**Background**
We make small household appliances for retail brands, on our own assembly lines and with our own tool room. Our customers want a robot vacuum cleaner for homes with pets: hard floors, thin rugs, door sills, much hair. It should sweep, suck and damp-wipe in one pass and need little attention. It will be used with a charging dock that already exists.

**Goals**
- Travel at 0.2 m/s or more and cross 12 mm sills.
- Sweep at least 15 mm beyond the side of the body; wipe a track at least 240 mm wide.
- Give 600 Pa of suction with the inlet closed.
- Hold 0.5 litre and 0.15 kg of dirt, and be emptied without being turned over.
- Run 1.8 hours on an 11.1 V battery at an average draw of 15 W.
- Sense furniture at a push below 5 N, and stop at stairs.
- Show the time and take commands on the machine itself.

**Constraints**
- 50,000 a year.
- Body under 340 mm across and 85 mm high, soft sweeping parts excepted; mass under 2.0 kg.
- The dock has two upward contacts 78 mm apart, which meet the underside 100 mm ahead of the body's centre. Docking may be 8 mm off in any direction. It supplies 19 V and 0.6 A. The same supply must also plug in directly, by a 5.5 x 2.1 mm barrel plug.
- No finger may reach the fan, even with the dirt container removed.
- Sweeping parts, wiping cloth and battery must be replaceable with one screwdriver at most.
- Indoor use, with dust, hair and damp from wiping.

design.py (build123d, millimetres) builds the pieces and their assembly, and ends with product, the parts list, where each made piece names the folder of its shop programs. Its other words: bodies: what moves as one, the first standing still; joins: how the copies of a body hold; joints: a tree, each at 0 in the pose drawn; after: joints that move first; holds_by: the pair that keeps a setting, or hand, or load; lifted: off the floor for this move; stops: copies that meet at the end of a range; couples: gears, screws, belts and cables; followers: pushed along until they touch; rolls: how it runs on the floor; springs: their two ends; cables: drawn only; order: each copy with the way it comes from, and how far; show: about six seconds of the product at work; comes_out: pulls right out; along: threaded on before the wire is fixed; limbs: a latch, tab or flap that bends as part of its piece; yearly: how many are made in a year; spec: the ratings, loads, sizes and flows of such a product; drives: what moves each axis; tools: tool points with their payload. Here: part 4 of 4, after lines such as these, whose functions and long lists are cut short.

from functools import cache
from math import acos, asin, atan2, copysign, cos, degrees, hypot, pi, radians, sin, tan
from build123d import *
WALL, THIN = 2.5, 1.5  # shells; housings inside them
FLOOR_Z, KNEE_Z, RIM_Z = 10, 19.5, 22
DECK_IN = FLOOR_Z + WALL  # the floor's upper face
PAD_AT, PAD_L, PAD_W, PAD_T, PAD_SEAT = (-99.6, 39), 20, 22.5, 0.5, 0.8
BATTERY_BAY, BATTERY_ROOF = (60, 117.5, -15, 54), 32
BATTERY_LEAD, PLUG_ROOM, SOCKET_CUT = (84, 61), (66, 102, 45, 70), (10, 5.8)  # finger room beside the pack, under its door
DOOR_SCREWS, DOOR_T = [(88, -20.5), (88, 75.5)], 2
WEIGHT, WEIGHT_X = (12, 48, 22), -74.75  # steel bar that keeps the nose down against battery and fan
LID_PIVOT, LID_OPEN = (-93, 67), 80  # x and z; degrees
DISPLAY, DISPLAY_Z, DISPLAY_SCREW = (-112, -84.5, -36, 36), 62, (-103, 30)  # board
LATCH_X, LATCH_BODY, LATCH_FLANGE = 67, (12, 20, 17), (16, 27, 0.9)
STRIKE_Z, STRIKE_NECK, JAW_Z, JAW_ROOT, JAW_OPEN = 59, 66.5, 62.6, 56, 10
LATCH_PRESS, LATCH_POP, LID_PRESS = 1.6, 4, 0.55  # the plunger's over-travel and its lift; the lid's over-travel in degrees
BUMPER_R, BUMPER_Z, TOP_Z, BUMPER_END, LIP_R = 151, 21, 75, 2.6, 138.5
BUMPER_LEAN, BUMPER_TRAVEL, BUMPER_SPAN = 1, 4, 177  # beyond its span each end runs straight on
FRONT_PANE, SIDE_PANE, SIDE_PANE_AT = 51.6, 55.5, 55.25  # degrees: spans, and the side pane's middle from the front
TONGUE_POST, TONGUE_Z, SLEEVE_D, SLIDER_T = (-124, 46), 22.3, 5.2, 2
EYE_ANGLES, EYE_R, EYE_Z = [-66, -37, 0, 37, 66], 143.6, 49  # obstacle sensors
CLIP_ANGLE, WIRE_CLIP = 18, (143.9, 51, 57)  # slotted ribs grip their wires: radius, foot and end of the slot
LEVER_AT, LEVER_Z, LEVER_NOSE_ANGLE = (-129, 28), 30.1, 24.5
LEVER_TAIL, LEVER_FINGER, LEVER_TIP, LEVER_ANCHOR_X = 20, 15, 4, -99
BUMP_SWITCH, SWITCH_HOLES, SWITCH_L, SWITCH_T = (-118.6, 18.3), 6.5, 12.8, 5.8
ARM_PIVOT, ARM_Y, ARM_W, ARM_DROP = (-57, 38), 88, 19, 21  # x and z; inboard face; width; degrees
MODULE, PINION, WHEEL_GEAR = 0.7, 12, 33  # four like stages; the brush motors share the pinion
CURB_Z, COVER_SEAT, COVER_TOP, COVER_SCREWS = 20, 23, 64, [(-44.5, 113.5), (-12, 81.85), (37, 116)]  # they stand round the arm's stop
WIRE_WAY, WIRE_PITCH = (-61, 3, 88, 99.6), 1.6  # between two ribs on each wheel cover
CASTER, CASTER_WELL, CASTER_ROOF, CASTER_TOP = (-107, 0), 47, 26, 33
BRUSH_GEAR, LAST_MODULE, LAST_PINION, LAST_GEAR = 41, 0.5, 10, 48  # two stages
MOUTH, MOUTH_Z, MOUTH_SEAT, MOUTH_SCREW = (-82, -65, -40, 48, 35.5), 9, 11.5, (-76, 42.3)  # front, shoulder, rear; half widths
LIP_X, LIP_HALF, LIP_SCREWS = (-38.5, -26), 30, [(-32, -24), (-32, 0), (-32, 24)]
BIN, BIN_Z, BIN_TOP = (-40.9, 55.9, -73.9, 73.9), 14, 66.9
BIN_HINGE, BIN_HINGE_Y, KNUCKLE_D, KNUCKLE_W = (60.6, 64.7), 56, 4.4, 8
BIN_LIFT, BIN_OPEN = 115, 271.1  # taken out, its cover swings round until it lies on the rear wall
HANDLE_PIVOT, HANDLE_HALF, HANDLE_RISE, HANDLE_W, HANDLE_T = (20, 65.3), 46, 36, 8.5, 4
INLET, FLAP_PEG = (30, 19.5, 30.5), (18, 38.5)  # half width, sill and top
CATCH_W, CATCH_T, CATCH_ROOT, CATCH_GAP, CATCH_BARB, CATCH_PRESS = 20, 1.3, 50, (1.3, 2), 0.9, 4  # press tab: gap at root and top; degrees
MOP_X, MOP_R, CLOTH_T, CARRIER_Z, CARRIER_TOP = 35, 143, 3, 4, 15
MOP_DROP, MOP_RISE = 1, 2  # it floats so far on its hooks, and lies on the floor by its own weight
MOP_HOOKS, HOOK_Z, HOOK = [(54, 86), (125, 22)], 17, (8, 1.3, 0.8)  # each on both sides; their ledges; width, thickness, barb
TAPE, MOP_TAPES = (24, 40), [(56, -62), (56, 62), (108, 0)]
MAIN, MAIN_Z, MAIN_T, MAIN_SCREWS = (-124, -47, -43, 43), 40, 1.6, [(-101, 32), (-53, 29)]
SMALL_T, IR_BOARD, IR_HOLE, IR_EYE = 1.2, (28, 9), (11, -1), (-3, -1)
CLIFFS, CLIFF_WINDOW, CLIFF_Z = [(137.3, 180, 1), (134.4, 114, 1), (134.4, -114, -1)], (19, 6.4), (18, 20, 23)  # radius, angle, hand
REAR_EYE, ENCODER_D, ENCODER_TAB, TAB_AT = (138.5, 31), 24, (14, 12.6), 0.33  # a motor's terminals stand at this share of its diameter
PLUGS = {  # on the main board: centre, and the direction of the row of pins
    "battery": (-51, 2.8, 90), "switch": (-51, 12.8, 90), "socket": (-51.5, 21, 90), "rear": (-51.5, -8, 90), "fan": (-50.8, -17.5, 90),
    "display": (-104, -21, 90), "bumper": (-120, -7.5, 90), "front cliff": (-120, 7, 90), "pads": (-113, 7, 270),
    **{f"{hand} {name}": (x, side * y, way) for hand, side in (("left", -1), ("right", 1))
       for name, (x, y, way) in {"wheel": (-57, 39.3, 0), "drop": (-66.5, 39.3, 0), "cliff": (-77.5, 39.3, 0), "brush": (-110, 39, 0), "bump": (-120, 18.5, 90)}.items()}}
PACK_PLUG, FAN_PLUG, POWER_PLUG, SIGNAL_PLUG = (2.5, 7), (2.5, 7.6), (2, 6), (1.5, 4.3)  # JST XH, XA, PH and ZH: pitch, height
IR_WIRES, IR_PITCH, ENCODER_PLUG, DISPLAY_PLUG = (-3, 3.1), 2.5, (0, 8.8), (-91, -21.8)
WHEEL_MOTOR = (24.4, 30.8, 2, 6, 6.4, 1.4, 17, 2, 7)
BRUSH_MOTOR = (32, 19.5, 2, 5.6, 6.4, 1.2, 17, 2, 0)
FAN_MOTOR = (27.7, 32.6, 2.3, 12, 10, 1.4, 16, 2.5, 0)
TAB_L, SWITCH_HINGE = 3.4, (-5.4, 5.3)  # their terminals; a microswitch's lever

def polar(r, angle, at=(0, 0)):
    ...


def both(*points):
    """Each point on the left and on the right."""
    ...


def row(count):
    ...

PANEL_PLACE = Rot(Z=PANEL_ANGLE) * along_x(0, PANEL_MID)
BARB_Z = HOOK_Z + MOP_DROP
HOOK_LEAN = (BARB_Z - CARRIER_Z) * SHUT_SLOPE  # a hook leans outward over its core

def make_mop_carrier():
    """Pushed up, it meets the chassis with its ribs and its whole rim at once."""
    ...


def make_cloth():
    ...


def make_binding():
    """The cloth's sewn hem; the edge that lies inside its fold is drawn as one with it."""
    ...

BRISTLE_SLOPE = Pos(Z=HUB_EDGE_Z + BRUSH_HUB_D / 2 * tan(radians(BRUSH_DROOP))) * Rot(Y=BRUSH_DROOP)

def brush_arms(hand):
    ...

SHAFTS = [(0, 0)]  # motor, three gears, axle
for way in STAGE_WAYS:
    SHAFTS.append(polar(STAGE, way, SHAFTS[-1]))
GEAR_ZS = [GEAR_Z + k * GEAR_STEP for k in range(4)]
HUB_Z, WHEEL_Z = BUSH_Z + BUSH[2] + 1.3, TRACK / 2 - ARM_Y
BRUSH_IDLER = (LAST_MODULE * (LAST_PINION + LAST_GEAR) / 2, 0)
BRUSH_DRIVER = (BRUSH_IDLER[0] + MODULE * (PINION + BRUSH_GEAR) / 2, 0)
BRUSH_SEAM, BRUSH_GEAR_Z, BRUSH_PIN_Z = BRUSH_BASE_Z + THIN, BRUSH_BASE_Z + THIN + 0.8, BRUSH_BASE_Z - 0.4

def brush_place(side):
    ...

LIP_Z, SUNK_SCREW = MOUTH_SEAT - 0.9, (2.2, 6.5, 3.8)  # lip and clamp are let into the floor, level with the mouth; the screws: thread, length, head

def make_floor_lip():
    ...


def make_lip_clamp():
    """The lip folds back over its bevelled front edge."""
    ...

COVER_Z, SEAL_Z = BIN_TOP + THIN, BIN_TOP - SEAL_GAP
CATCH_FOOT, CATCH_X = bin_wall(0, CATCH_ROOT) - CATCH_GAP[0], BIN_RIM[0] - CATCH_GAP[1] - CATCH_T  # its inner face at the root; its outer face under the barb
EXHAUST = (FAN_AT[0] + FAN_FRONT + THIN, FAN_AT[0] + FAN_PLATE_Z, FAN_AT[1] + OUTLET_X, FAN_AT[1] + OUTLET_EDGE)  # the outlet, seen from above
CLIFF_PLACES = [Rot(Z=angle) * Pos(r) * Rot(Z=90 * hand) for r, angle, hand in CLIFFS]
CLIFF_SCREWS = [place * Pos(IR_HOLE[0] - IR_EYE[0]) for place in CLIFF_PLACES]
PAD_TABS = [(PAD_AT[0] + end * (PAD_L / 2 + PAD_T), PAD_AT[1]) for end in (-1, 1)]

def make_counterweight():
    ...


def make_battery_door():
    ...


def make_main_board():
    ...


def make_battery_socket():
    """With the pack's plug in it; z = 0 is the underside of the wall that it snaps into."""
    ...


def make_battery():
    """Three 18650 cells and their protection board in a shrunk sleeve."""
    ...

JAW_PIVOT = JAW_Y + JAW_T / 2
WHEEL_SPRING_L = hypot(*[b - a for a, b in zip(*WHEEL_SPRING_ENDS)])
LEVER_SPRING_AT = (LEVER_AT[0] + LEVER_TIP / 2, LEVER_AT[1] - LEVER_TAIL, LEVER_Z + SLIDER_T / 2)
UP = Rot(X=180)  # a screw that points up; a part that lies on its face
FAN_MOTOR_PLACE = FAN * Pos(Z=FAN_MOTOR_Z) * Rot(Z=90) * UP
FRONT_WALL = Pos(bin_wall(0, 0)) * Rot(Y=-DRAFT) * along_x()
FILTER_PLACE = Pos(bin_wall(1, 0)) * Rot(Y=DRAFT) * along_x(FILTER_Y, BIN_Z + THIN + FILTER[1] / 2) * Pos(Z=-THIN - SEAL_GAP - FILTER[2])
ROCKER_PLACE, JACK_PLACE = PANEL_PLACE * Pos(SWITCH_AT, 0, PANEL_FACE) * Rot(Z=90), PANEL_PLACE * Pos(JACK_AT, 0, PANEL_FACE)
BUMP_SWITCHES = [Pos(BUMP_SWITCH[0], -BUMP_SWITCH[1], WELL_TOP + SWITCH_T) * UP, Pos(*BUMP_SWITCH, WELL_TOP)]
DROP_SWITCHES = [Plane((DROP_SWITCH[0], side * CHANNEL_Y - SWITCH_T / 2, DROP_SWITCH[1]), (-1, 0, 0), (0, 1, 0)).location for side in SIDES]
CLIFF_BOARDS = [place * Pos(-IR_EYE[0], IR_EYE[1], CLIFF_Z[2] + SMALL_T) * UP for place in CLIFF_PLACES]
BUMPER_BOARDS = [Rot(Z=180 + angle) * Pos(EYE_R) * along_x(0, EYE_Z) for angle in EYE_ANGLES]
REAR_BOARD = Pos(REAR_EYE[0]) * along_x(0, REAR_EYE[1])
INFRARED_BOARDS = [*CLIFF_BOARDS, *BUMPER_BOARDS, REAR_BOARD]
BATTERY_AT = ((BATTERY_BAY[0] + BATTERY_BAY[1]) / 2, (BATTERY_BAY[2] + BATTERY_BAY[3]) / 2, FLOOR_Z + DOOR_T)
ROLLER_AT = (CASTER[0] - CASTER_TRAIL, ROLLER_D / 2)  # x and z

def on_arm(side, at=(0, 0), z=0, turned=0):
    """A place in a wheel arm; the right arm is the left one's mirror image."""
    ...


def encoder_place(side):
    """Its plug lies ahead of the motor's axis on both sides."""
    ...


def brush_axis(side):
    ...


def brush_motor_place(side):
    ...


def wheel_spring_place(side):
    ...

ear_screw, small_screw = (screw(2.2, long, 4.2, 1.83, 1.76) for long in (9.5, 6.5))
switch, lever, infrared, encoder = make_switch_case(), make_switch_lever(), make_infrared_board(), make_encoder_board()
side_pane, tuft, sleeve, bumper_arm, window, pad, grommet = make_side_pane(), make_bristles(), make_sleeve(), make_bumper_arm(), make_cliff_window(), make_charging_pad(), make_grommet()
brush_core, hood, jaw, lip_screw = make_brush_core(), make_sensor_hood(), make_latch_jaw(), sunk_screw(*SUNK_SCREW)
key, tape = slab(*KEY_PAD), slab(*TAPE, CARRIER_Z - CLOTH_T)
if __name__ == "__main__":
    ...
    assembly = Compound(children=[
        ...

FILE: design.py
        *[Pos(*at, MOUTH_Z + 1) * UP * small_screw for at in both(MOUTH_SCREW)],  # Mouth screw
        Pos() * make_floor_lip(),  # Floor lip-1
        Pos() * make_lip_clamp(),  # Lip clamp-1
        *[Pos(*at, MOUTH_Z) * UP * lip_screw for at in LIP_SCREWS],  # Lip screw

        Pos(Z=MAIN_Z) * make_main_board(),  # Main board-1
        *[Pos(*at, MAIN_Z + MAIN_T) * small_screw for at in both(*MAIN_SCREWS)],  # Board screw
        *[place * infrared for place in INFRARED_BOARDS],  # Infrared board
        *[place * Pos(*IR_EYE, SMALL_T) * hood for place in INFRARED_BOARDS],  # Sensor hood
        *[place * window for place in CLIFF_PLACES],  # Cliff window
        *[place * Pos(Z=CLIFF_Z[2] + SMALL_T) * small_screw for place in CLIFF_SCREWS],  # Cliff screw
        *[Pos(*at, FLOOR_Z + PAD_SEAT - PAD_T) * pad for at in both(PAD_AT)],  # Charging pad
        Pos(*BATTERY_AT) * make_battery(),  # Battery-1
        Pos(*BATTERY_LEAD, BATTERY_ROOF) * Rot(Z=90) * make_battery_socket(),  # Battery socket-1
        Pos() * make_battery_door(),  # Battery door-1
        *[Pos(*at, FLOOR_Z) * UP * small_screw for at in DOOR_SCREWS],  # Door screw
        Pos(WEIGHT_X, 0, MOUTH_SEAT + WALL) * make_counterweight(),  # Counterweight-1

        Pos() * make_mop_carrier(),  # Mop carrier-1
        *[Pos(*at, CLOTH_T) * tape for at in MOP_TAPES],  # Hook tape
        Pos() * make_cloth(),  # Mop cloth-1
        Pos() * make_binding(),  # Cloth binding-1
    ])


# ---------------------------------------------------------------- product

WHITE, BLACK, GREY, YELLOW, DARK, NATURAL = "white plastic", "black plastic", "#8d8f92 plastic", "#f4b80e plastic", "#17181b plastic", "#ece8dc plastic"
RED_WIRE, BLACK_WIRE, RIBBON = "red rubber", "black rubber", "grey rubber"
CORE = 0.8  # a signal wire, 28 AWG
HANDS = (("left", -1, 1), ("right", 1, 2))  # name, side, number of its copies
ABOVE, BELOW, AHEAD, BEHIND = [0, 0, 1], [0, 0, -1], [-1, 0, 0], [1, 0, 0]


def made(material, finish, *names, **words):
    return {name: {"folder": name.lower().replace(" ", "_"), "material": material, "finish": finish, **words} for name in names}


def bought(what, *names, **words):
    return {name: {"bought": what, **words} for name in names}


def motor(what, name, sizes, grams):
    pitch, thread = sizes[6:8]
    tapped = [{"male": False, "d": thread, "pitch": {2: 0.4, 2.5: 0.45}[thread], "from": [end * pitch / 2, 0, 0], "to": [end * pitch / 2, 0, -3.5]} for end in (-1, 1)]
    return {**bought(what, name, material="steel", finish="zinc steel", grams=grams[0], threads=tapped), **bought(what, f"{name} shaft", material="steel", finish="steel", grams=grams[1])}


def copies(name, last, first=1):
    return [f"{name}-{k}" for k in range(first, last + 1)]


def share(name, each, number):
    """The copies that belong to one side."""
    return copies(name, each * number, each * (number - 1) + 1)


def point(place, *at):
    return [round(v, 3) for v in (place * Pos(*at)).position]


def heading(place, *way):
    return [round(v, 4) for v in (place * Pos(*way)).position - place.position]


def put(names, way=None, travel=30, **words):
    return {"put": [names] if isinstance(names, str) else names, **({"from": way, "travel": travel} if way else {}), **words}


def hinge(name, on, at, axis, **words):
    return {"name": name, "type": "hinge", "on": on, "moves": name, "at": list(at), "axis": axis, **words}


def mop_hook(name, side, x, y):
    """It bends inboard, off its ledge."""
    half, root = HOOK[0] / 2 + 0.5, CARRIER_Z + 2
    near, far = sorted((side * (y - 0.5 - HOOK_LEAN), side * (y + 2.5)))
    return {"name": name, "of": "Mop carrier-1", "box": [[x - half, near, root], [x + half, far, BARB_Z + 4]], "at": [x, round(side * (y + HOOK[1] / 2 - HOOK_LEAN), 1), root], "axis": [side, 0, 0], "range": [0, 5]}


def arm_steps(hand, side, n):
    out, inboard, case = [0, side, 0], [0, -side, 0], f"{hand.title()} gearcase"
    return [
        {"group": f"{hand} gearcase lid", "steps": [put(f"{case} lid-1"), put(f"Axle bush-{n}", inboard)]},
        {"group": f"{hand} wheel", "steps": [put(f"Wheel hub-{n}"), put(f"Tyre-{n}", inboard)]},
        {"group": f"{hand} arm", "steps": [
            put(f"{case}-1"), put([f"Wheel motor-{n}", f"Wheel motor shaft-{n}"], inboard), put(share("Wheel motor screw", 2, n), out), put(f"Pinion-{n}", out),
            put(share("Gear pin", 3, n), out), *[put(gear, out) for gear in share("Wheel gear", 3, n)], put(f"Axle gear-{n}", out),
            put(f"@{hand} gearcase lid", out), put(share("Gearcase screw", 3, n), inboard), put(f"@{hand} wheel", out), put(f"Wheel screw-{n}", out),
            put(f"Encoder board-{n}", inboard), put(f"Encoder magnet-{n}", inboard)]}]


def brush_steps(hand, side, n):
    return [
        {"group": f"{hand} brush motor", "steps": [
            put(f"Brush case-{n}"), put([f"Brush motor-{n}", f"Brush motor shaft-{n}"], ABOVE), put(share("Brush motor screw", 2, n), BELOW), put(f"Pinion-{n + 2}", BELOW)]},
        {"group": f"{hand} brush drive", "steps": [
            put(f"Brush base-{n}"), put(f"Brush pin-{n}", ABOVE), put(f"Brush shaft-{n}", ABOVE), put(f"Brush gear-{n}", ABOVE), put(f"@{hand} brush motor", ABOVE),
            put(share("Brush case screw", 2, n), BELOW)]},
        {"group": f"{hand} brush", "steps": [
            put(f"Brush core-{n}"), put(f"{hand.title()} brush-1", BELOW),  # moulded round core and tufts in one shot
            *[put(tuft, heading(brush_axis(side) * arm * BRISTLE_SLOPE, 1, 0, 0)) for tuft, arm in zip(share("Bristles", 3, n), brush_arms(-side))]]}]


def lead(d, finish, *route):
    """A wire through corners, each bent to a good three diameters; a body's name among them holds for those that follow."""
    body, corners = "chassis", []
    for stop in route:
        if isinstance(stop, str):
            body = stop
        else:
            corners.append((body, Vector(stop)))
    ways = [(b - a).normalized() for (_, a), (_, b) in zip(corners, corners[1:])]
    through = [(*corners[0], ways[0])]
    for (body, at), before, after in zip(corners[1:], ways, ways[1:]):
        back = max(3.3 * d * tan(radians(before.get_angle(after)) / 2), 1)
        through += [(body, at - before * back, before), (body, at + after * back, after)]
    through.append((*corners[-1], ways[-1]))
    return {"d": d, "finish": finish, "through": [[body, [round(v, 2) for v in at], [round(v, 3) for v in way]] for body, at, way in through]}


def ribbon(pins, pads, *corners):
    """Thin wires side by side, each from its pin to its pad; at each corner they lie abreast in the bend."""
    line = [Vector(stop) for stop in (pins[len(pins) // 2], *corners, pads[len(pads) // 2]) if not isinstance(stop, str)]
    across, abreast = Vector(pins[-1]) - Vector(pins[0]), []
    for before, at, after in zip(line, line[1:], line[2:]):
        normal = (at - before).cross(after - at).normalized()
        across = normal * copysign(CORE, normal.dot(across))
        abreast.append(across)
    wires = []
    for k, (pin, pad) in enumerate(zip(pins, pads)):
        shifts = iter(abreast)
        wires.append(lead(CORE, RIBBON, pin, *[stop if isinstance(stop, str) else Vector(stop) + next(shifts) * (k - (len(pins) - 1) / 2) for stop in corners], pad))
    return wires


def signal_pins(name, pins):
    return [from_plug(name, SIGNAL_PLUG, pin, 0)[0] for pin in pins]


def infrared_pads(place, behind=0):
    """Pulse, ground and echo; then ground and pulse again, for the next board."""
    return [point(place, IR_WIRES[0] + k * IR_PITCH, IR_WIRES[1], -behind) for k in row(5)]


def from_plug(name, series, pin, z):
    """Straight up to z from a plug on the main board; pin: in pitches from its middle."""
    x, y, way = PLUGS[name]
    at = polar(pin * series[0], way, (x, y))
    return (*at, MAIN_Z + MAIN_T + series[1]), (*at, z)


def rearward(name, series, pin, side, lane, to_x):
    """From a plug round the front of the wheel spring, and back between the two ribs on the wheel cover."""
    front, _, inner, _ = WIRE_WAY
    aside, z = WIRE_PITCH * lane, COVER_TOP + 0.8
    y = side * (inner + 0.9 + aside)
    return *from_plug(name, series, pin, z), (-49.5 - aside, side * 52, z), (front - 6 - aside, y, z), (to_x, y, z)


def at_height(at, z):
    return *at[:2], z


def terminal(place, sizes, end):
    return point(place, end * sizes[0] * TAB_AT, 0, 1 - sizes[1] - TAB_L)


def side_leads(hand, side, n):
    motor_pins = [point(encoder_place(side), ENCODER_PLUG[0] + k * SIGNAL_PLUG[0], ENCODER_PLUG[1], SMALL_T + SIGNAL_PLUG[1]) for k in row(5)]
    plug, cliff = motor_pins[2], infrared_pads(CLIFF_BOARDS[3 - n])[:3]
    pad, (cliff_x, cliff_y, _) = (PAD_TABS[0][0] + 2, side * PAD_AT[1]), PLUGS[f"{hand} cliff"]
    leads = [
        *ribbon(signal_pins(f"{hand} wheel", row(5)), motor_pins, (*PLUGS[f"{hand} wheel"][:2], 51), (plug[0], side * 46, 51), f"{hand} arm", (plug[0], side * 46, plug[2])),
        *ribbon(signal_pins(f"{hand} cliff", row(3)), cliff, (cliff_x, cliff_y, 52), (cliff_x, side * 56, 52), (cliff_x, side * 72, 38), (cliff_x, side * 115, 38), at_height(cliff[1], 38)),
        lead(1.2, (BLACK_WIRE, RED_WIRE)[n - 1], *from_plug("pads", POWER_PLUG, -side / 2, 56), (-117.5, side * 46, 56), (-117.5, side * 46, 37.5), (*pad, 30), (*pad, DECK_IN + PAD_T / 2))]
    for k, colour in ((-1, RED_WIRE), (1, BLACK_WIRE)):
        tab = terminal(brush_motor_place(side), BRUSH_MOTOR, -k * side)
        drop, bump = point(DROP_SWITCHES[n - 1], -2.54 - 2.54 * k, -3.8, SWITCH_T / 2 + k * side * 1.1), point(BUMP_SWITCHES[n - 1], 2.54 * k - 2.54, -4.2, SWITCH_T / 2)
        x, y = -47.8 - 0.7 * k, side * (46.3 + 0.7 * k)
        leads += [
            lead(1.2, colour, *from_plug(f"{hand} brush", POWER_PLUG, k, tab[2]), tab),
            lead(1, colour, *from_plug(f"{hand} drop", SIGNAL_PLUG, -k / 2, 54.5 + 0.6 * k), (x, y, 54.5 + 0.6 * k), (x, y, drop[2]), (x, *drop[1:]), drop),
            lead(1, colour, *from_plug(f"{hand} bump", SIGNAL_PLUG, k * side / 2, 50.5), (-131, side * (15 + k), 50.5), (-131, side * (15 + k), 37 + 0.6 * k), at_height(bump, 37 + 0.6 * k), bump)]
    return leads


def round_bumper(r, z, start, end):
    """Corners along the bumper's inside between two angles from its front."""
    steps = max(round(abs(end - start) / 9), 1)
    return [(*polar(r, 180 + start + (end - start) * k / steps), z) for k in range(steps + 1)]


def bumper_leads():
    """One wire a contact: each board has its own echo wire, and pulse and ground run on from board to board. Two clips take the flexing off the solder."""
    clip_r, _, clip_end = WIRE_CLIP
    leads = []
    for pin, board, pad, side, level in ((3, 0, 0, -1, 0), (2, 0, 1, -1, 1), (1, 0, 2, -1, 2), (0, 1, 2, -1, 3), (-1, 2, 2, 1, 2), (-2, 3, 2, 1, 1), (-3, 4, 2, 1, 0)):
        z, angle = clip_end - 0.6 - 0.9 * level, EYE_ANGLES[board]
        through = round_bumper(clip_r + 0.35, z, side * (CLIP_ANGLE - 4), side * (CLIP_ANGLE + 4))
        along = round_bumper(139, z, side * (CLIP_ANGLE + 9), angle - side * 6) if abs(angle) > CLIP_ANGLE else round_bumper(138, z, side * (CLIP_ANGLE + 4), side * 8)
        behind = at_height(infrared_pads(BUMPER_BOARDS[board], 5)[pad], z)
        leads.append(lead(CORE, RIBBON, *from_plug("bumper", SIGNAL_PLUG, pin, z), (-129, PLUGS["bumper"][1] + pin * SIGNAL_PLUG[0], z), "bumper", *through, *along, behind, infrared_pads(BUMPER_BOARDS[board])[pad]))
    for k in range(len(EYE_ANGLES) - 1):
        this, that = BUMPER_BOARDS[k:k + 2]
        for pad, deep in ((0, 3), (1, 3.9)):
            between = round_bumper(EYE_R - deep, EYE_Z + IR_WIRES[1], EYE_ANGLES[k] + 8, EYE_ANGLES[k + 1] - 10)
            leads.append(lead(CORE, RIBBON, "bumper", infrared_pads(this)[4 - pad], infrared_pads(this, deep)[4 - pad], *between, infrared_pads(that, deep)[pad], infrared_pads(that)[pad]))
    return leads


def rear_leads():
    eye, cliff = infrared_pads(REAR_BOARD), infrared_pads(CLIFF_BOARDS[0])[:3]
    display = [(DISPLAY_PLUG[0], DISPLAY_PLUG[1] + k * SIGNAL_PLUG[0], DISPLAY_Z - SIGNAL_PLUG[1]) for k in row(4)]
    loop = [PLUGS["display"][:2], (PLUGS["display"][0], 21), (-66, 21), (-66, DISPLAY_PLUG[1]), DISPLAY_PLUG]  # 150 long: the top stands beside the robot while it is plugged in
    leads = [
        *ribbon(signal_pins("display", row(4)), display, *[(*at, 53) for at in loop]),
        *ribbon(signal_pins("front cliff", row(3)), cliff, (*PLUGS["front cliff"][:2], 52), (-128, 5, 52), (-133, 0, 37), at_height(cliff[1], 30))]
    for k, colour in ((-1, RED_WIRE), (0, "white rubber"), (1, BLACK_WIRE)):
        x, y, rise, low, pad = BATTERY_LEAD[0], BATTERY_LEAD[1] - PACK_PLUG[0] * k, BATTERY_AT[0] + 9.2 + 1.6 * k, BATTERY_AT[2] + 2, eye[k + 1]
        route = rearward("battery", PACK_PLUG, k, 1, 5 - k, 40)
        leads += [
            lead(CORE, RIBBON, *rearward("rear", SIGNAL_PLUG, k, -1, 3 + k, 72), (122, -58, 58 + k), (131, pad[1], 50 + k), (131, *pad[1:]), pad),
            lead(1.4 if k else 1, colour, *route, (x - 12, y, route[-1][2]), (x, y, route[-1][2]), (x, y, BATTERY_ROOF + 10.5)),
            lead(1.4 if k else 1, colour, (x, y, BATTERY_ROOF - 6.5), (x, y, low), (rise, y, low), (rise, y, BATTERY_ROOF - 0.9), (rise, 0, BATTERY_ROOF - 0.9), (rise, -8, BATTERY_ROOF - 2.2))]
    for k, colour in enumerate((RED_WIRE, BLACK_WIRE)):
        tab, near = terminal(FAN_MOTOR_PLACE, FAN_MOTOR, 1 - 2 * k), point(ROCKER_PLACE, 5 * k, 0, -24 - 2 * (1 - k))
        fan, tail = rearward("fan", FAN_PLUG, k - 0.5, -1, k, 70), point(JACK_PLACE, 2.4 * k - 1.2, 3, -12)
        switch, socket = rearward("switch", PACK_PLUG, k - 0.5, 1, 3 - k, 22), rearward("socket", POWER_PLUG, k - 0.5, 1, 1 - k, 16)
        leads += [
            lead(1.3, colour, *fan, (tab[0], tab[1] - 9 - 3 * k, fan[-1][2]), (tab[0], tab[1] - 9 - 3 * k, tab[2]), tab),
            lead(1.4, RED_WIRE, *switch, (50, switch[-1][1], 60 + 1.5 * k), at_height(near, 60 + 1.5 * k), near, point(ROCKER_PLACE, 5 * k, 0, -16)),
            lead(1.2, colour, *socket, (55 + 1.5 * k, socket[-1][1], 57), at_height(tail, 57), tail)]
    return leads


bodies, joints, couples, joins, stops, followers, limbs, springs, drives = {"chassis": ["Chassis-1"]}, [], [], [], [], [], [], [], []
for hand, side, n in HANDS:
    case, arm, wheel, brush = f"{hand.title()} gearcase", f"{hand} arm", f"{hand} wheel", f"{hand} brush"
    gears, pins = share("Wheel gear", 3, n), share("Gear pin", 3, n)
    bodies |= {
        arm: [f"{case}-1", f"{case} lid-1", f"Wheel motor-{n}", f"Encoder board-{n}", f"Axle bush-{n}", *pins, *share("Gearcase screw", 3, n), *share("Wheel motor screw", 2, n)],
        f"{hand} wheel rotor": [f"Wheel motor shaft-{n}", f"Pinion-{n}", f"Encoder magnet-{n}"],
        **{f"{hand} gear {k}": [gear] for k, gear in enumerate(gears, 1)},
        wheel: [f"Axle gear-{n}", f"Wheel hub-{n}", f"Tyre-{n}", f"Wheel screw-{n}"],
        brush: [f"Brush shaft-{n}", f"{hand.title()} brush-1", f"Brush core-{n}", f"Brush screw-{n}", f"Felt washer-{n}", *share("Bristles", 3, n)],
        f"{hand} brush gear": [f"Brush gear-{n}"], f"{hand} brush rotor": [f"Brush motor shaft-{n}", f"Pinion-{n + 2}"],
        f"{hand} bumper arm": [f"Bumper arm-{n}"], f"{hand} bump switch": [f"Switch lever-{n}"], f"{hand} drop switch": [f"Switch lever-{n + 2}"], f"{hand} jaw": [f"Latch jaw-{n}"]}
    train = [f"{hand} wheel rotor", *[f"{hand} gear {k}" for k in (1, 2, 3)], wheel]
    wheels = [f"Pinion-{n}", *gears, f"Axle gear-{n}"]
    joints += [
        hinge(arm, "chassis", point(on_arm(side)), [0, 1, 0], range=[0, ARM_DROP], lifted=True),
        *[hinge(name, arm, point(on_arm(side, at, z)), [0, -1, 0]) for name, at, z in zip(train, SHAFTS, [0, *GEAR_ZS[:3], WHEEL_Z])],
        *[hinge(name, "chassis", point(brush_place(side), *at, BRUSH_GEAR_Z), [0, 0, side]) for name, at in ((brush, (0, 0)), (f"{brush} gear", BRUSH_IDLER), (f"{brush} rotor", BRUSH_DRIVER))],
        hinge(f"{hand} jaw", "latch", (LATCH_X, side * JAW_PIVOT, JAW_ROOT), [-side, 0, 0], range=[0, JAW_OPEN]),
        hinge(f"{hand} bumper arm", "chassis", (LEVER_AT[0], side * LEVER_AT[1], LEVER_SPRING_AT[2]), [0, 0, -side], range=[0, 8]),
        *[hinge(f"{hand} {name} switch", "chassis", point(place, *SWITCH_HINGE, SWITCH_T / 2), heading(place, 0, 0, -1), range=[0, 10.5])
          for name, place in (("bump", BUMP_SWITCHES[n - 1]), ("drop", DROP_SWITCHES[n - 1]))]]
    couples += [
        *[{"follows": train[k], "drive": train[k + 1], "ratio": -WHEEL_GEAR / PINION, "between": wheels[k:k + 2]} for k in (3, 2, 1, 0)],
        {"follows": f"{brush} gear", "drive": brush, "ratio": -LAST_GEAR / LAST_PINION, "between": [f"Brush gear-{n}", f"Brush shaft-{n}"]},
        {"follows": f"{brush} rotor", "drive": f"{brush} gear", "ratio": -BRUSH_GEAR / PINION, "between": [f"Pinion-{n + 2}", f"Brush gear-{n}"]}]
    joins += [
        [f"Axle bush-{n}", f"{case} lid-1", "press"],
        [f"Tyre-{n}", f"Wheel hub-{n}", "press"], [f"Friction ring-{n}", "Lid-1", "press"],  # both are stretched on
        [f"Pinion-{n}", f"Wheel motor shaft-{n}", "press"], [f"Encoder magnet-{n}", f"Wheel motor shaft-{n}", "glue"], [f"Encoder board-{n}", f"Wheel motor-{n}", "solder"],
        [f"Pinion-{n + 2}", f"Brush motor shaft-{n}", "press"],
        *[[insert, f"{hand.title()} brush-1", "overmould"] for insert in (f"Brush core-{n}", *share("Bristles", 3, n))],
        *[[pin, f"{case}-1", "press"] for pin in pins],
        [f"Charging pad-{n}", "Chassis-1", "stake"],  # its two tabs are folded over the floor
        [f"Side pane-{n}", "Bumper-1", "glue"],
        [f"Hinge pin-{n}", "Bin-1", "press"], [f"Handle pin-{n}", "Bin cover-1", "press"]]  # the knurls of pins, stem and motor shafts are drawn smooth
    stops += [{"joint": arm, "at": 0, "between": [f"{case} lid-1", f"{hand.title()} wheel cover-1"]}, {"joint": arm, "at": ARM_DROP, "between": [f"{case} lid-1", "Chassis-1"]}]
    followers += [
        {"joint": f"{hand} bumper arm", "between": [f"Bumper arm-{n}", "Bumper-1"], "toward": -1},
        {"joint": f"{hand} bump switch", "between": [f"Switch lever-{n}", f"Bumper arm-{n}"], "toward": -1},
        {"joint": f"{hand} drop switch", "between": [f"Switch lever-{n + 2}", f"{case}-1"], "toward": -1},
        {"joint": f"{hand} jaw", "between": [f"Latch jaw-{n}", "Latch-1"], "toward": 1}]
    limbs += [mop_hook(f"{hand} {end} hook", side, *at) for end, at in zip(("front", "rear"), MOP_HOOKS)]
    x, y, z = both(LEVER_SPRING_AT)[n - 1]
    springs += [
        {"copy": f"Wheel spring-{n}", "from": [arm, point(wheel_spring_place(side))], "to": ["chassis", point(wheel_spring_place(side), 0, 0, WHEEL_SPRING_L)]},
        {"copy": f"Bumper spring-{n}", "from": [f"{hand} bumper arm", [x, y, z]], "to": ["chassis", [LEVER_ANCHOR_X, y, z]]}]
    drives += [  # flats and a hexagon carry the torque, not the screws; the peaks are those at the current limits
        {"joint": wheel, "by": [f"Wheel motor-{n}", f"Wheel motor shaft-{n}"], "rated": 0.15, "peak": 0.33, "speed": 480},
        {"joint": brush, "by": [f"Brush motor-{n}", f"Brush motor shaft-{n}"], "rated": 0.04, "peak": 0.17, "speed": 900}]

product = {
    "name": "Robot vacuum cleaner",
    "yearly": 50000,
    "pieces": {
        **made("ABS", WHITE, "Top shell", "Deck", "Lid", "Bumper"),
        **made("ABS", BLACK, "Chassis", "Lid ring", "Power panel", "Bumper skirt", "Battery door", "Mop carrier", "Lip clamp", "Left gearcase", "Right gearcase", "Left gearcase lid",
               "Right gearcase lid", "Left wheel cover", "Right wheel cover", "Wheel hub", "Brush case", "Fan scroll", "Fan plate", "Impeller", "Filter frame", "Sensor hood"),
        **made("ABS", GREY, "Display bezel"),
        **made("ABS", YELLOW, "Suction mouth", "Bin handle"),
        **made("PC", DARK, "Display lens", "Front pane", "Side pane", "Rear window", "Cliff window"),
        **made("ABS", "#33373f plastic", "Bin", "Bin cover"),  # a smoked, see-through grade
        **made("acetal (POM)", NATURAL, "Wheel gear", "Axle gear", "Brush gear", "Bumper arm"),
        **made("acetal (POM)", BLACK, "Caster fork", "Brush base"),
        **made("PA6", NATURAL, "Brush shaft", "Sleeve"),
        **made("PA6", BLACK, "Brush core"),
        **made("PA6", "#55575b plastic", "Caster roller"),
        **made("TPE", "#55575b rubber", "Tyre"),
        **made("TPE", "black rubber", "Buffer strip", "Floor lip", "Left brush", "Right brush"),
        **made("silicone", "#55575b rubber", "Bin flap", flexible=True),
        **made("foam", "black foam", "Duct seal", "Filter seal", "Fan seal", "Cover seal", "Exhaust seal"),
        **made("fabric", "#8ec3e6 fabric", "Mop cloth"),
        **made("sintered bronze", "bronze", "Pinion"),
        **made("cold-heading steel C10C", "zinc steel", "Caster stem"),
        **made("mild steel S235", "zinc steel", "Counterweight"),
        **made("brass C260", "nickel", "Charging pad", set=True),
        **made("spring steel", "steel", "Wheel spring", "Bumper spring"),
        **made("FR4", "green plastic", "Main board", "Display board", "Infrared board", "Encoder board"),
        **motor("brushed DC motor 370, 12 V 0.3 A, 5600 rpm, knurled shaft, with tail shaft", "Wheel motor", WHEEL_MOTOR, (50, 1.1)),
        **motor("brushed DC motor 500, 12 V 0.15 A, 3000 rpm, knurled shaft", "Brush motor", BRUSH_MOTOR, (45, 0.6)),
        **motor("brushed DC motor 365, 12 V 0.8 A, 18000 rpm, knurled shaft", "Fan motor", FAN_MOTOR, (54, 1.4)),
        **bought("lithium-ion battery pack 3 x 18650, 11.1 V 3400 mAh, with protection board, thermistor and plug", "Battery", material="lithium-ion cells", finish="#2d62b5 plastic", grams=155),
        **bought("lever microswitch 12.8 x 5.8 x 6.5, 1 A 30 V, solder pins", "Microswitch", material="pbt", finish=BLACK, grams=0.5),
        **bought("lever microswitch 12.8 x 5.8 x 6.5, 1 A 30 V, solder pins", "Switch lever", material="stainless 301", finish="steel", grams=0.1),
        **bought("rectangular rocker switch 15 x 10.5, cut-out 13.5 x 8.5, 1-pole, 3 A", "Main switch", material="pa66", finish=BLACK, grams=1.4),
        **bought("rectangular rocker switch 15 x 10.5, cut-out 13.5 x 8.5, 1-pole, 3 A", "Rocker", material="pa66", finish=BLACK, grams=0.5),
        **bought("push-push latch 12 x 20, snap-in", "Latch", material="POM", finish=BLACK, grams=2.5),
        **bought("push-push latch 12 x 20, snap-in", "Latch plunger", material="POM", finish=BLACK, grams=0.2),
        **bought("push-push latch 12 x 20, snap-in", "Latch jaw", material="POM", finish=BLACK, grams=0.07),
        **bought("JST SM 3-pole connector, snap-in for a 1.5 mm panel", "Battery socket", material="pa66", finish=BLACK, grams=1),
        **bought("JACK 5.5x2.1", "Charging socket"),
        **bought("ISO4035 M8x1", "Socket nut"),
        **bought("ferrite ring magnet 10 x 2 x 2.8, 8 poles", "Encoder magnet", material="ferrite", finish="#3a3a3c plastic", grams=0.9),

        **bought("sintered bronze bush 8 x 12 x 8", "Axle bush", material="bronze", finish="bronze", grams=3.3),
        **bought("rubber grommet for a 6 mm hole, 6 x 4, 1.5 mm panel", "Fan grommet", material="rubber", finish="black rubber", grams=0.23, flexible=True),
        **bought("steel spacer 4 x 3 x 4", "Fan spacer", material="steel", finish="zinc steel", grams=0.17), **bought("ISO7089 M3", "Fan washer"),
        **bought("ORING 4x1.5", "Friction ring"), **bought("ORING 3x0.8", "Caster ring"),
        **bought("felt washer 10 x 6 x 1.5", "Felt washer", material="felt", finish="#d8d8d4 felt", grams=0.02),
        **bought("tuft of nylon bristles 0.2, 58 long", "Bristles", material="PA6", finish=BLACK, grams=0.3, flexible=True),
        **bought("conductive foam pad 5 x 8 x 9, self-adhesive", "Key pad", material="foam", finish="grey foam", grams=0.05),
        **bought("nylon filter mesh, 0.3 mm", "Filter mesh", material="fabric", finish="white fabric", grams=0.3),
        **bought("pleated HEPA filter 78 x 44 x 14, soft rim", "Fine filter", material="felt", finish="white felt", grams=5),
        **bought("hook tape 24 x 40, self-adhesive", "Hook tape", material="fabric", finish="black fabric", grams=0.4),
        **bought("polyester binding tape 10 wide, folded", "Cloth binding", material="fabric", finish="#c9e2f5 fabric", grams=1.5, flexible=True),
        **bought("TAPPING 2.9x9.5", "Case screw", "Sleeve screw", "Wheel screw", "Cover screw"),
        **bought("TAPPING 2.9x13", "Fan screw"), **bought("TAPPING 1.9x9.5", "Switch screw"),
        **bought("TAPPING 2.2x9.5", "Gearcase screw"),
        **bought("TAPPING 2.2x6.5", "Deck screw", "Ring screw", "Display screw", "Skirt screw", "Brush case screw", "Brush drive screw", "Brush screw", "Mouth screw", "Cliff screw", "Door screw", "Board screw"),
        **bought("countersunk thread-forming screw for plastics 2.2 x 6.5", "Lip screw", material="steel", finish="blackened steel", grams=0.18,
                 threads=[{"male": True, "d": SUNK_SCREW[0], "pitch": -0.8, "from": [0, 0, -1], "to": [0, 0, -SUNK_SCREW[1]]}]),
        **bought("ISO7045 M2x4", "Wheel motor screw", "Brush motor screw"), **bought("ISO7045 M2.5x5", "Fan motor screw"),  # with a patch of thread lock
        **bought("ISO2338 2x16", "Gear pin"), **bought("ISO2338 2x10", "Brush pin"),
        **bought("knurled steel pin 2 x 14", "Hinge pin", material="steel", finish="steel", grams=0.34),
        **bought("knurled steel pin 2 x 8", "Handle pin", material="steel", finish="steel", grams=0.19),
        **bought("knurled steel pin 2 x 28", "Roller pin", material="steel", finish="steel", grams=0.69)},
    "bodies": {
        **bodies,
        "caster": ["Caster fork-1", "Caster stem-1", "Caster ring-1", "Roller pin-1"], "roller": ["Caster roller-1"],
        "fan": ["Fan motor shaft-1", "Impeller-1"],
        "bumper": ["Bumper-1", "Bumper skirt-1", "Buffer strip-1", "Front pane-1", *copies("Side pane", 2), *copies("Skirt screw", 6), *copies("Infrared board", 8, 4), *copies("Sensor hood", 8, 4)],
        "lid": ["Lid-1", *copies("Friction ring", 2)], "latch": ["Latch plunger-1"], "rocker": ["Rocker-1"],
        "bin": ["Bin-1", "Bin flap-1", "Duct seal-1", "Filter frame-1", "Filter mesh-1", "Fine filter-1", "Filter seal-1", *copies("Hinge pin", 2)],
        "bin cover": ["Bin cover-1", "Cover seal-1", *copies("Handle pin", 2)], "handle": ["Bin handle-1"],
        "mop": ["Mop carrier-1", "Mop cloth-1", "Cloth binding-1", *copies("Hook tape", 3)]},
    "joins": [
        *joins,
        ["Display lens-1", "Display bezel-1", "glue"], ["Buffer strip-1", "Bumper-1", "glue"],  # on double-sided tape
        *[[key, "Display board-1", "glue"] for key in copies("Key pad", 4)], ["Front pane-1", "Bumper-1", "glue"],
        ["Latch-1", "Top shell-1", "snap"], ["Main switch-1", "Power panel-1", "snap"], ["Battery socket-1", "Chassis-1", "snap"],
        *[[board, "Bumper-1", "glue"] for board in copies("Infrared board", 8, 4)], ["Infrared board-9", "Chassis-1", "glue"],  # hot melt, in slots
        ["Caster stem-1", "Caster fork-1", "press"], ["Roller pin-1", "Caster fork-1", "press"], ["Caster ring-1", "Caster stem-1", "snap"],
        ["Impeller-1", "Fan motor shaft-1", "press"], ["Fan scroll-1", "Fan plate-1", "weld"], ["Fan seal-1", "Fan scroll-1", "glue"],
        ["Bin flap-1", "Bin-1", "snap"], ["Duct seal-1", "Bin-1", "glue"], ["Filter mesh-1", "Filter frame-1", "glue"], ["Fine filter-1", "Filter frame-1", "press"],
        ["Filter frame-1", "Bin-1", "snap"], ["Filter seal-1", "Filter frame-1", "glue"],
        ["Cover seal-1", "Bin cover-1", "glue"], ["Exhaust seal-1", "Chassis-1", "glue"], ["Counterweight-1", "Chassis-1", "glue"],
        *[[f"Sensor hood-{k}", f"Infrared board-{k}", "glue"] for k in range(1, 10)], ["Cloth binding-1", "Mop cloth-1", "sew"],
        *[[tape, "Mop carrier-1", "glue"] for tape in copies("Hook tape", 3)],
        *[[tape, "Mop cloth-1", "sew"] for tape in copies("Hook tape", 3)]],
    "joints": [
        # A push on the lid takes the plunger past its heart cam, which lies inside the bought latch; its spring then lifts the lid to a finger's reach
        {"name": "latch", "type": "slide", "on": "chassis", "moves": "latch", "at": [LATCH_X, 0, STRIKE_Z], "axis": [0, 0, 1], "range": [-LATCH_PRESS, LATCH_POP]},
        *joints,
        hinge("caster", "chassis", (*CASTER, CASTER_ROOF), [0, 0, 1]),
        hinge("roller", "caster", (ROLLER_AT[0], 0, ROLLER_AT[1]), [0, -1, 0]),
        hinge("fan", "chassis", point(FAN_MOTOR_PLACE), [1, 0, 0]),
        # A knock from one side also slews the bumper within its slots, and trips that side's switch first
        {"name": "bumper", "type": "slide", "on": "chassis", "moves": "bumper", "at": [TONGUE_POST[0], 0, TONGUE_Z], "axis": [1, 0, 0], "range": [0, BUMPER_TRAVEL]},
        hinge("lid", "chassis", (LID_PIVOT[0], 0, LID_PIVOT[1]), [0, -1, 0], range=[-LID_PRESS, LID_OPEN], holds_by=["Friction ring-1", "Top shell-1"]),
        {"name": "bin", "type": "slide", "on": "chassis", "moves": "bin", "at": [0, 0, BIN_Z], "axis": [0, 0, 1], "range": [0, BIN_LIFT], "comes_out": True, "holds_by": "hand", "after": {"lid": LID_OPEN}},
        hinge("bin cover", "bin", (BIN_HINGE[0], 0, BIN_HINGE[1]), [0, 1, 0], range=[0, BIN_OPEN], holds_by="hand", after={"lid": LID_OPEN, "bin": BIN_LIFT, "catch": CATCH_PRESS}),
        hinge("handle", "bin cover", (HANDLE_PIVOT[0], 0, HANDLE_PIVOT[1]), [0, 1, 0], range=[0, 90], holds_by="hand", after={"lid": LID_OPEN}),
        {"name": "mop", "type": "slide", "on": "chassis", "moves": "mop", "at": [*MOP_HOOKS[0], HOOK_Z], "axis": [0, 0, 1], "range": [-MOP_DROP, MOP_RISE], "holds_by": "load", "lifted": True},
        hinge("rocker", "chassis", point(ROCKER_PLACE, 0, 0, 0.75), heading(ROCKER_PLACE, 0, 1, 0), range=[0, 22], holds_by=["Rocker-1", "Main switch-1"])],
    "limbs": [
        *limbs,
        {"name": "catch", "of": "Bin-1", "box": [[CATCH_X - 1.5, -CATCH_W / 2 - 0.3, CATCH_ROOT + 0.1], [CATCH_FOOT + 0.8, CATCH_W / 2 + 0.3, COVER_Z + 2]],
         "at": [CATCH_FOOT - CATCH_T / 2, 0, CATCH_ROOT + 0.1], "axis": [0, 1, 0], "range": [0, CATCH_PRESS]},
        {"name": "flap", "of": "Bin flap-1", "box": [[-INLET[0] - 2, INLET[1] - 2 - FLAP_PEG[1], -0.1], [INLET[0] + 2, -2, 1]], "at": point(FRONT_WALL, 0, FLAP_PEG[1] - 2, THIN), "axis": [0, -1, 0], "range": [0, 60]}],
    "stops": [
        *stops,
        {"joint": "bumper", "at": 0, "between": ["Bumper skirt-1", "Sleeve-3"]}, {"joint": "bumper", "at": BUMPER_TRAVEL, "between": ["Bumper-1", "Deck-1"]},
        {"joint": "lid", "at": -LID_PRESS, "between": ["Lid-1", "Latch-1"]}, {"joint": "lid", "at": LID_OPEN, "between": ["Lid-1", "Top shell-1"]},
        {"joint": "mop", "at": -MOP_DROP, "between": ["left front hook", "Chassis-1"]}, {"joint": "mop", "at": MOP_RISE, "between": ["Mop carrier-1", "Chassis-1"]},
        {"joint": "bin cover", "at": BIN_OPEN, "between": ["Bin cover-1", "Bin-1"]},
        {"joint": "handle", "at": 90, "between": ["Bin handle-1", "Bin cover-1"]}],
    "couples": couples,
    "followers": [{"joint": "latch", "between": ["Latch plunger-1", "Lid-1"], "toward": 1}, *followers],
    "springs": springs,
    "rolls": {"along": AHEAD, "wheels": [["left wheel", "Tyre-1"], ["right wheel", "Tyre-2"], ["roller", "Caster roller-1"]]},
    "drives": [*drives, {"joint": "fan", "by": ["Fan motor-1", "Fan motor shaft-1"], "rated": 0.004, "peak": 0.015, "speed": 90000}],  # its peak: 6 mN m an ampere at the 2.6 A of its start
    "tools": [{"on": "Suction mouth-1", "at": [-53, 0, MOUTH_Z], "payload_kg": 0.15}],  # the dirt ends in the bin
    # Rails. Pack: 11.1 V, 1.4 A at work and 2.9 A with wheels and brushes stalled; it passes the 3 A slow fuse and the main switch. Dock: 19 V 0.6 A from the
    #   pads or the socket to the LT3652 charger, which reads the pack's thermistor and feeds the pack's side of the switch. Logic: 3.3 V from the AMS1117, 0.13 A with the display at its brightest, and 0.3 A in pulses.
    # Wheel motors: a DRV8870 each, limited to 0.48 A, by five wires that also serve the encoder's Hall switch.
    # Brush motors (cut off at 0.45 A each, read on a shunt) and fan (0.8 A, 2.6 A at start; cut off at 1.8 A for half a second, and behind a 1.1 A resettable fuse):
    #   AO3400A switches, two wires each.
    # Cliff, bumper and rear infrared boards: pulse, ground and echo; the receivers hang on pull-ups, and are read with the emitters on and off.
    # Bump and drop switches: two wires each. Display and touch keys: four wires, I2C. There are no brakes; the main switch cuts all drives, on the dock too.
    "cables": [*[wire for hand in HANDS for wire in side_leads(*hand)], *bumper_leads(), *rear_leads()],
    "order": [
        *[step for hand, side, n in HANDS for step in arm_steps(hand, side, n) + brush_steps(hand, side, n)],
        {"group": "caster", "steps": [put("Caster fork-1"), put("Caster stem-1", BELOW), put("Caster ring-1", ABOVE), put("Caster roller-1", BELOW), put("Roller pin-1", [0, 1, 0], 45)]},
        {"group": "fan", "steps": [
            put("Fan plate-1"), put(["Fan motor-1", "Fan motor shaft-1"], BEHIND), put(copies("Fan motor screw", 2), AHEAD), put("Impeller-1", AHEAD), put("Fan scroll-1", AHEAD),
            put("Fan seal-1", AHEAD), put(copies("Fan grommet", 2), BEHIND)]},
        {"group": "bumper", "steps": [
            put("Bumper-1"), put(copies("Infrared board", 8, 4), BELOW, 40), *[put(hood, heading(place, 0, 0, 1)) for hood, place in zip(copies("Sensor hood", 8, 4), BUMPER_BOARDS)],
            put("Front pane-1", AHEAD), *[put(f"Side pane-{n}", heading(Rot(Z=180 - side * SIDE_PANE_AT), 1, 0, 0)) for _, side, n in HANDS],
            put("Buffer strip-1", AHEAD, 160), put("Bumper skirt-1", BELOW), put(copies("Skirt screw", 6), BELOW)]},
        *[{"group": f"sensor {k}", "steps": [put(f"Infrared board-{k}"), put(f"Sensor hood-{k}", heading(INFRARED_BOARDS[k - 1], 0, 0, 1))]} for k in (1, 2, 3, 9)],
        {"group": "power panel", "steps": [
            put("Power panel-1"), put(["Main switch-1", "Rocker-1"], heading(PANEL_PLACE, 0, 0, 1)), put("Charging socket-1", heading(PANEL_PLACE, 0, 0, 1)), put("Socket nut-1", heading(PANEL_PLACE, 0, 0, -1))]},
        {"group": "filter", "steps": [put("Filter frame-1"), put("Filter mesh-1", BEHIND), put("Fine filter-1", BEHIND), put("Filter seal-1", BEHIND)]},
        {"group": "bin cover", "steps": [put("Bin cover-1"), put("Bin handle-1", ABOVE), *[put(f"Handle pin-{n}", [0, side, 0], 35) for _, side, n in HANDS], put("Cover seal-1", BELOW)]},
        {"group": "bin", "steps": [
            put("Bin-1"), put("Bin flap-1", path=[[10, 0, 0], [0, 0, 55]]), put("Duct seal-1", AHEAD), put("@filter", heading(FILTER_PLACE, 0, 1, 0), 60), put("@bin cover", ABOVE),
            *[put(f"Hinge pin-{n}", [0, side, 0]) for _, side, n in HANDS]]},
        {"group": "display", "steps": [put("Display board-1"), put(copies("Key pad", 4), ABOVE), put("Display bezel-1", ABOVE), put(copies("Display screw", 2), BELOW), put("Display lens-1", ABOVE)]},
        {"group": "lid", "steps": [put("Lid-1"), *[put(f"Friction ring-{n}", [0, side, 0]) for _, side, n in HANDS]]},
        {"group": "top", "steps": [
            put("Top shell-1"), put(["Latch-1", "Latch plunger-1", *copies("Latch jaw", 2)], ABOVE),
            put("@lid", ABOVE, 40, aside={f"Latch jaw-{n}": [0, side * 0.85, LATCH_POP] for _, side, n in HANDS}),  # the latch stands open
            put("Lid ring-1", ABOVE), put(copies("Ring screw", 2), BELOW, 50), put("@display", ABOVE), put("Deck-1", ABOVE), put(copies("Deck screw", 6), BELOW, 50)]},
        {"group": "mop", "steps": [put("Mop carrier-1"), put(copies("Hook tape", 3), BELOW), put("Mop cloth-1", BELOW), put("Cloth binding-1", BELOW)]},
        put("Chassis-1"),
        put(copies("Charging pad", 2), BELOW), put(copies("Cliff window", 3), ABOVE, 60), *[put(f"@sensor {k}", ABOVE, 60) for k in (1, 2, 3, 9)], put(copies("Cliff screw", 3), ABOVE, 60),
        *[put([f"Microswitch-{k}", f"Switch lever-{k}"], ABOVE, 60) for k in (1, 2, 3, 4)], put(copies("Switch screw", 2), ABOVE, 60),
        put("@caster", BELOW, 40), put("Battery socket-1", ABOVE, 40), put("Counterweight-1", ABOVE, 60), put("Exhaust seal-1", ABOVE, 60),
        put("@fan", ABOVE, 70), *[put(copies(name, 2), ABOVE, 60) for name in ("Fan spacer", "Fan washer", "Fan screw")],
        *[step for hand, _, n in HANDS for step in (
            put(f"@{hand} brush drive", ABOVE, 70), put(share("Brush drive screw", 3, n), BELOW), put(f"@{hand} arm", ABOVE, 80), put(f"{hand.title()} wheel cover-1", ABOVE, 60))],
        put(copies("Cover screw", 6), ABOVE, 60), put(copies("Wheel spring", 2), ABOVE),
        put(copies("Bumper arm", 2), ABOVE, 50), put(copies("Sleeve", 2), ABOVE, 50), put(copies("Sleeve screw", 2), ABOVE, 50), put(copies("Bumper spring", 2), ABOVE, 50),
        put("@bumper", AHEAD, 170), put(copies("Sleeve", 4, 3), ABOVE, 60), put(copies("Sleeve screw", 4, 3), ABOVE, 60),
        put("Main board-1", ABOVE, 50), put(copies("Board screw", 4), ABOVE, 50), put("@power panel", ABOVE, 60), put("Rear window-1", ABOVE, 60),
        put("@bin", ABOVE, 70), put("@top", ABOVE, 70), put(copies("Case screw", 6), BELOW, 60),
        put("Suction mouth-1", BELOW), put(copies("Mouth screw", 2), BELOW), put("Floor lip-1", BELOW), put("Lip clamp-1", BELOW), put(copies("Lip screw", 3), BELOW),
        put("Battery-1", BELOW, 40), put("Battery door-1", BELOW), put(copies("Door screw", 2), BELOW),
        put(copies("Felt washer", 2), BELOW), *[put(f"@{hand} brush", BELOW) for hand, _, _ in HANDS], put(copies("Brush screw", 2), BELOW), put("@mop", BELOW)],
    "show": [
        {"move": {"roll": 60, "caster": 180, "left brush": 360, "right brush": 360, "fan": 1080}, "seconds": 0.8, "steady": True},
        {"move": {"roll": 400, "left brush": 1440, "right brush": 1440, "fan": 4320}, "seconds": 1.6, "steady": True},
        {"move": {"bumper": BUMPER_TRAVEL}, "seconds": 0.3},
        {"move": {"roll": 300, "bumper": 0, "caster": 360, "left brush": 1800, "right brush": 1800, "fan": 5400}, "seconds": 0.8},
        {"move": {"lid": -LID_PRESS}, "seconds": 0.2},
        {"move": {"lid": LID_OPEN}, "seconds": 1},
        {"move": {"handle": 90}, "seconds": 0.6},
        {"move": {"bin": 60}, "seconds": 0.9}],
    "spec": {"size": [None, 2 * BUMPER_R - 2, TOP_Z], "grams": 1800, "volts": 11.1, "watts": 15, "run_hours": 1.8,
             # The fan's tips run at 35 m/s: 790 Pa shut off, and 5 litres a second at 500 Pa, which is 9 m/s in the mouth's slot
             "flows": [{"of": "air", "bar": 0.006, "in": [-50, 0, MOUTH_Z + 2], "out": [(EXHAUST[0] + EXHAUST[1]) / 2, (EXHAUST[2] + EXHAUST[3]) / 2, FLOOR_Z + 3], "open": {"flap": 60}}]}}
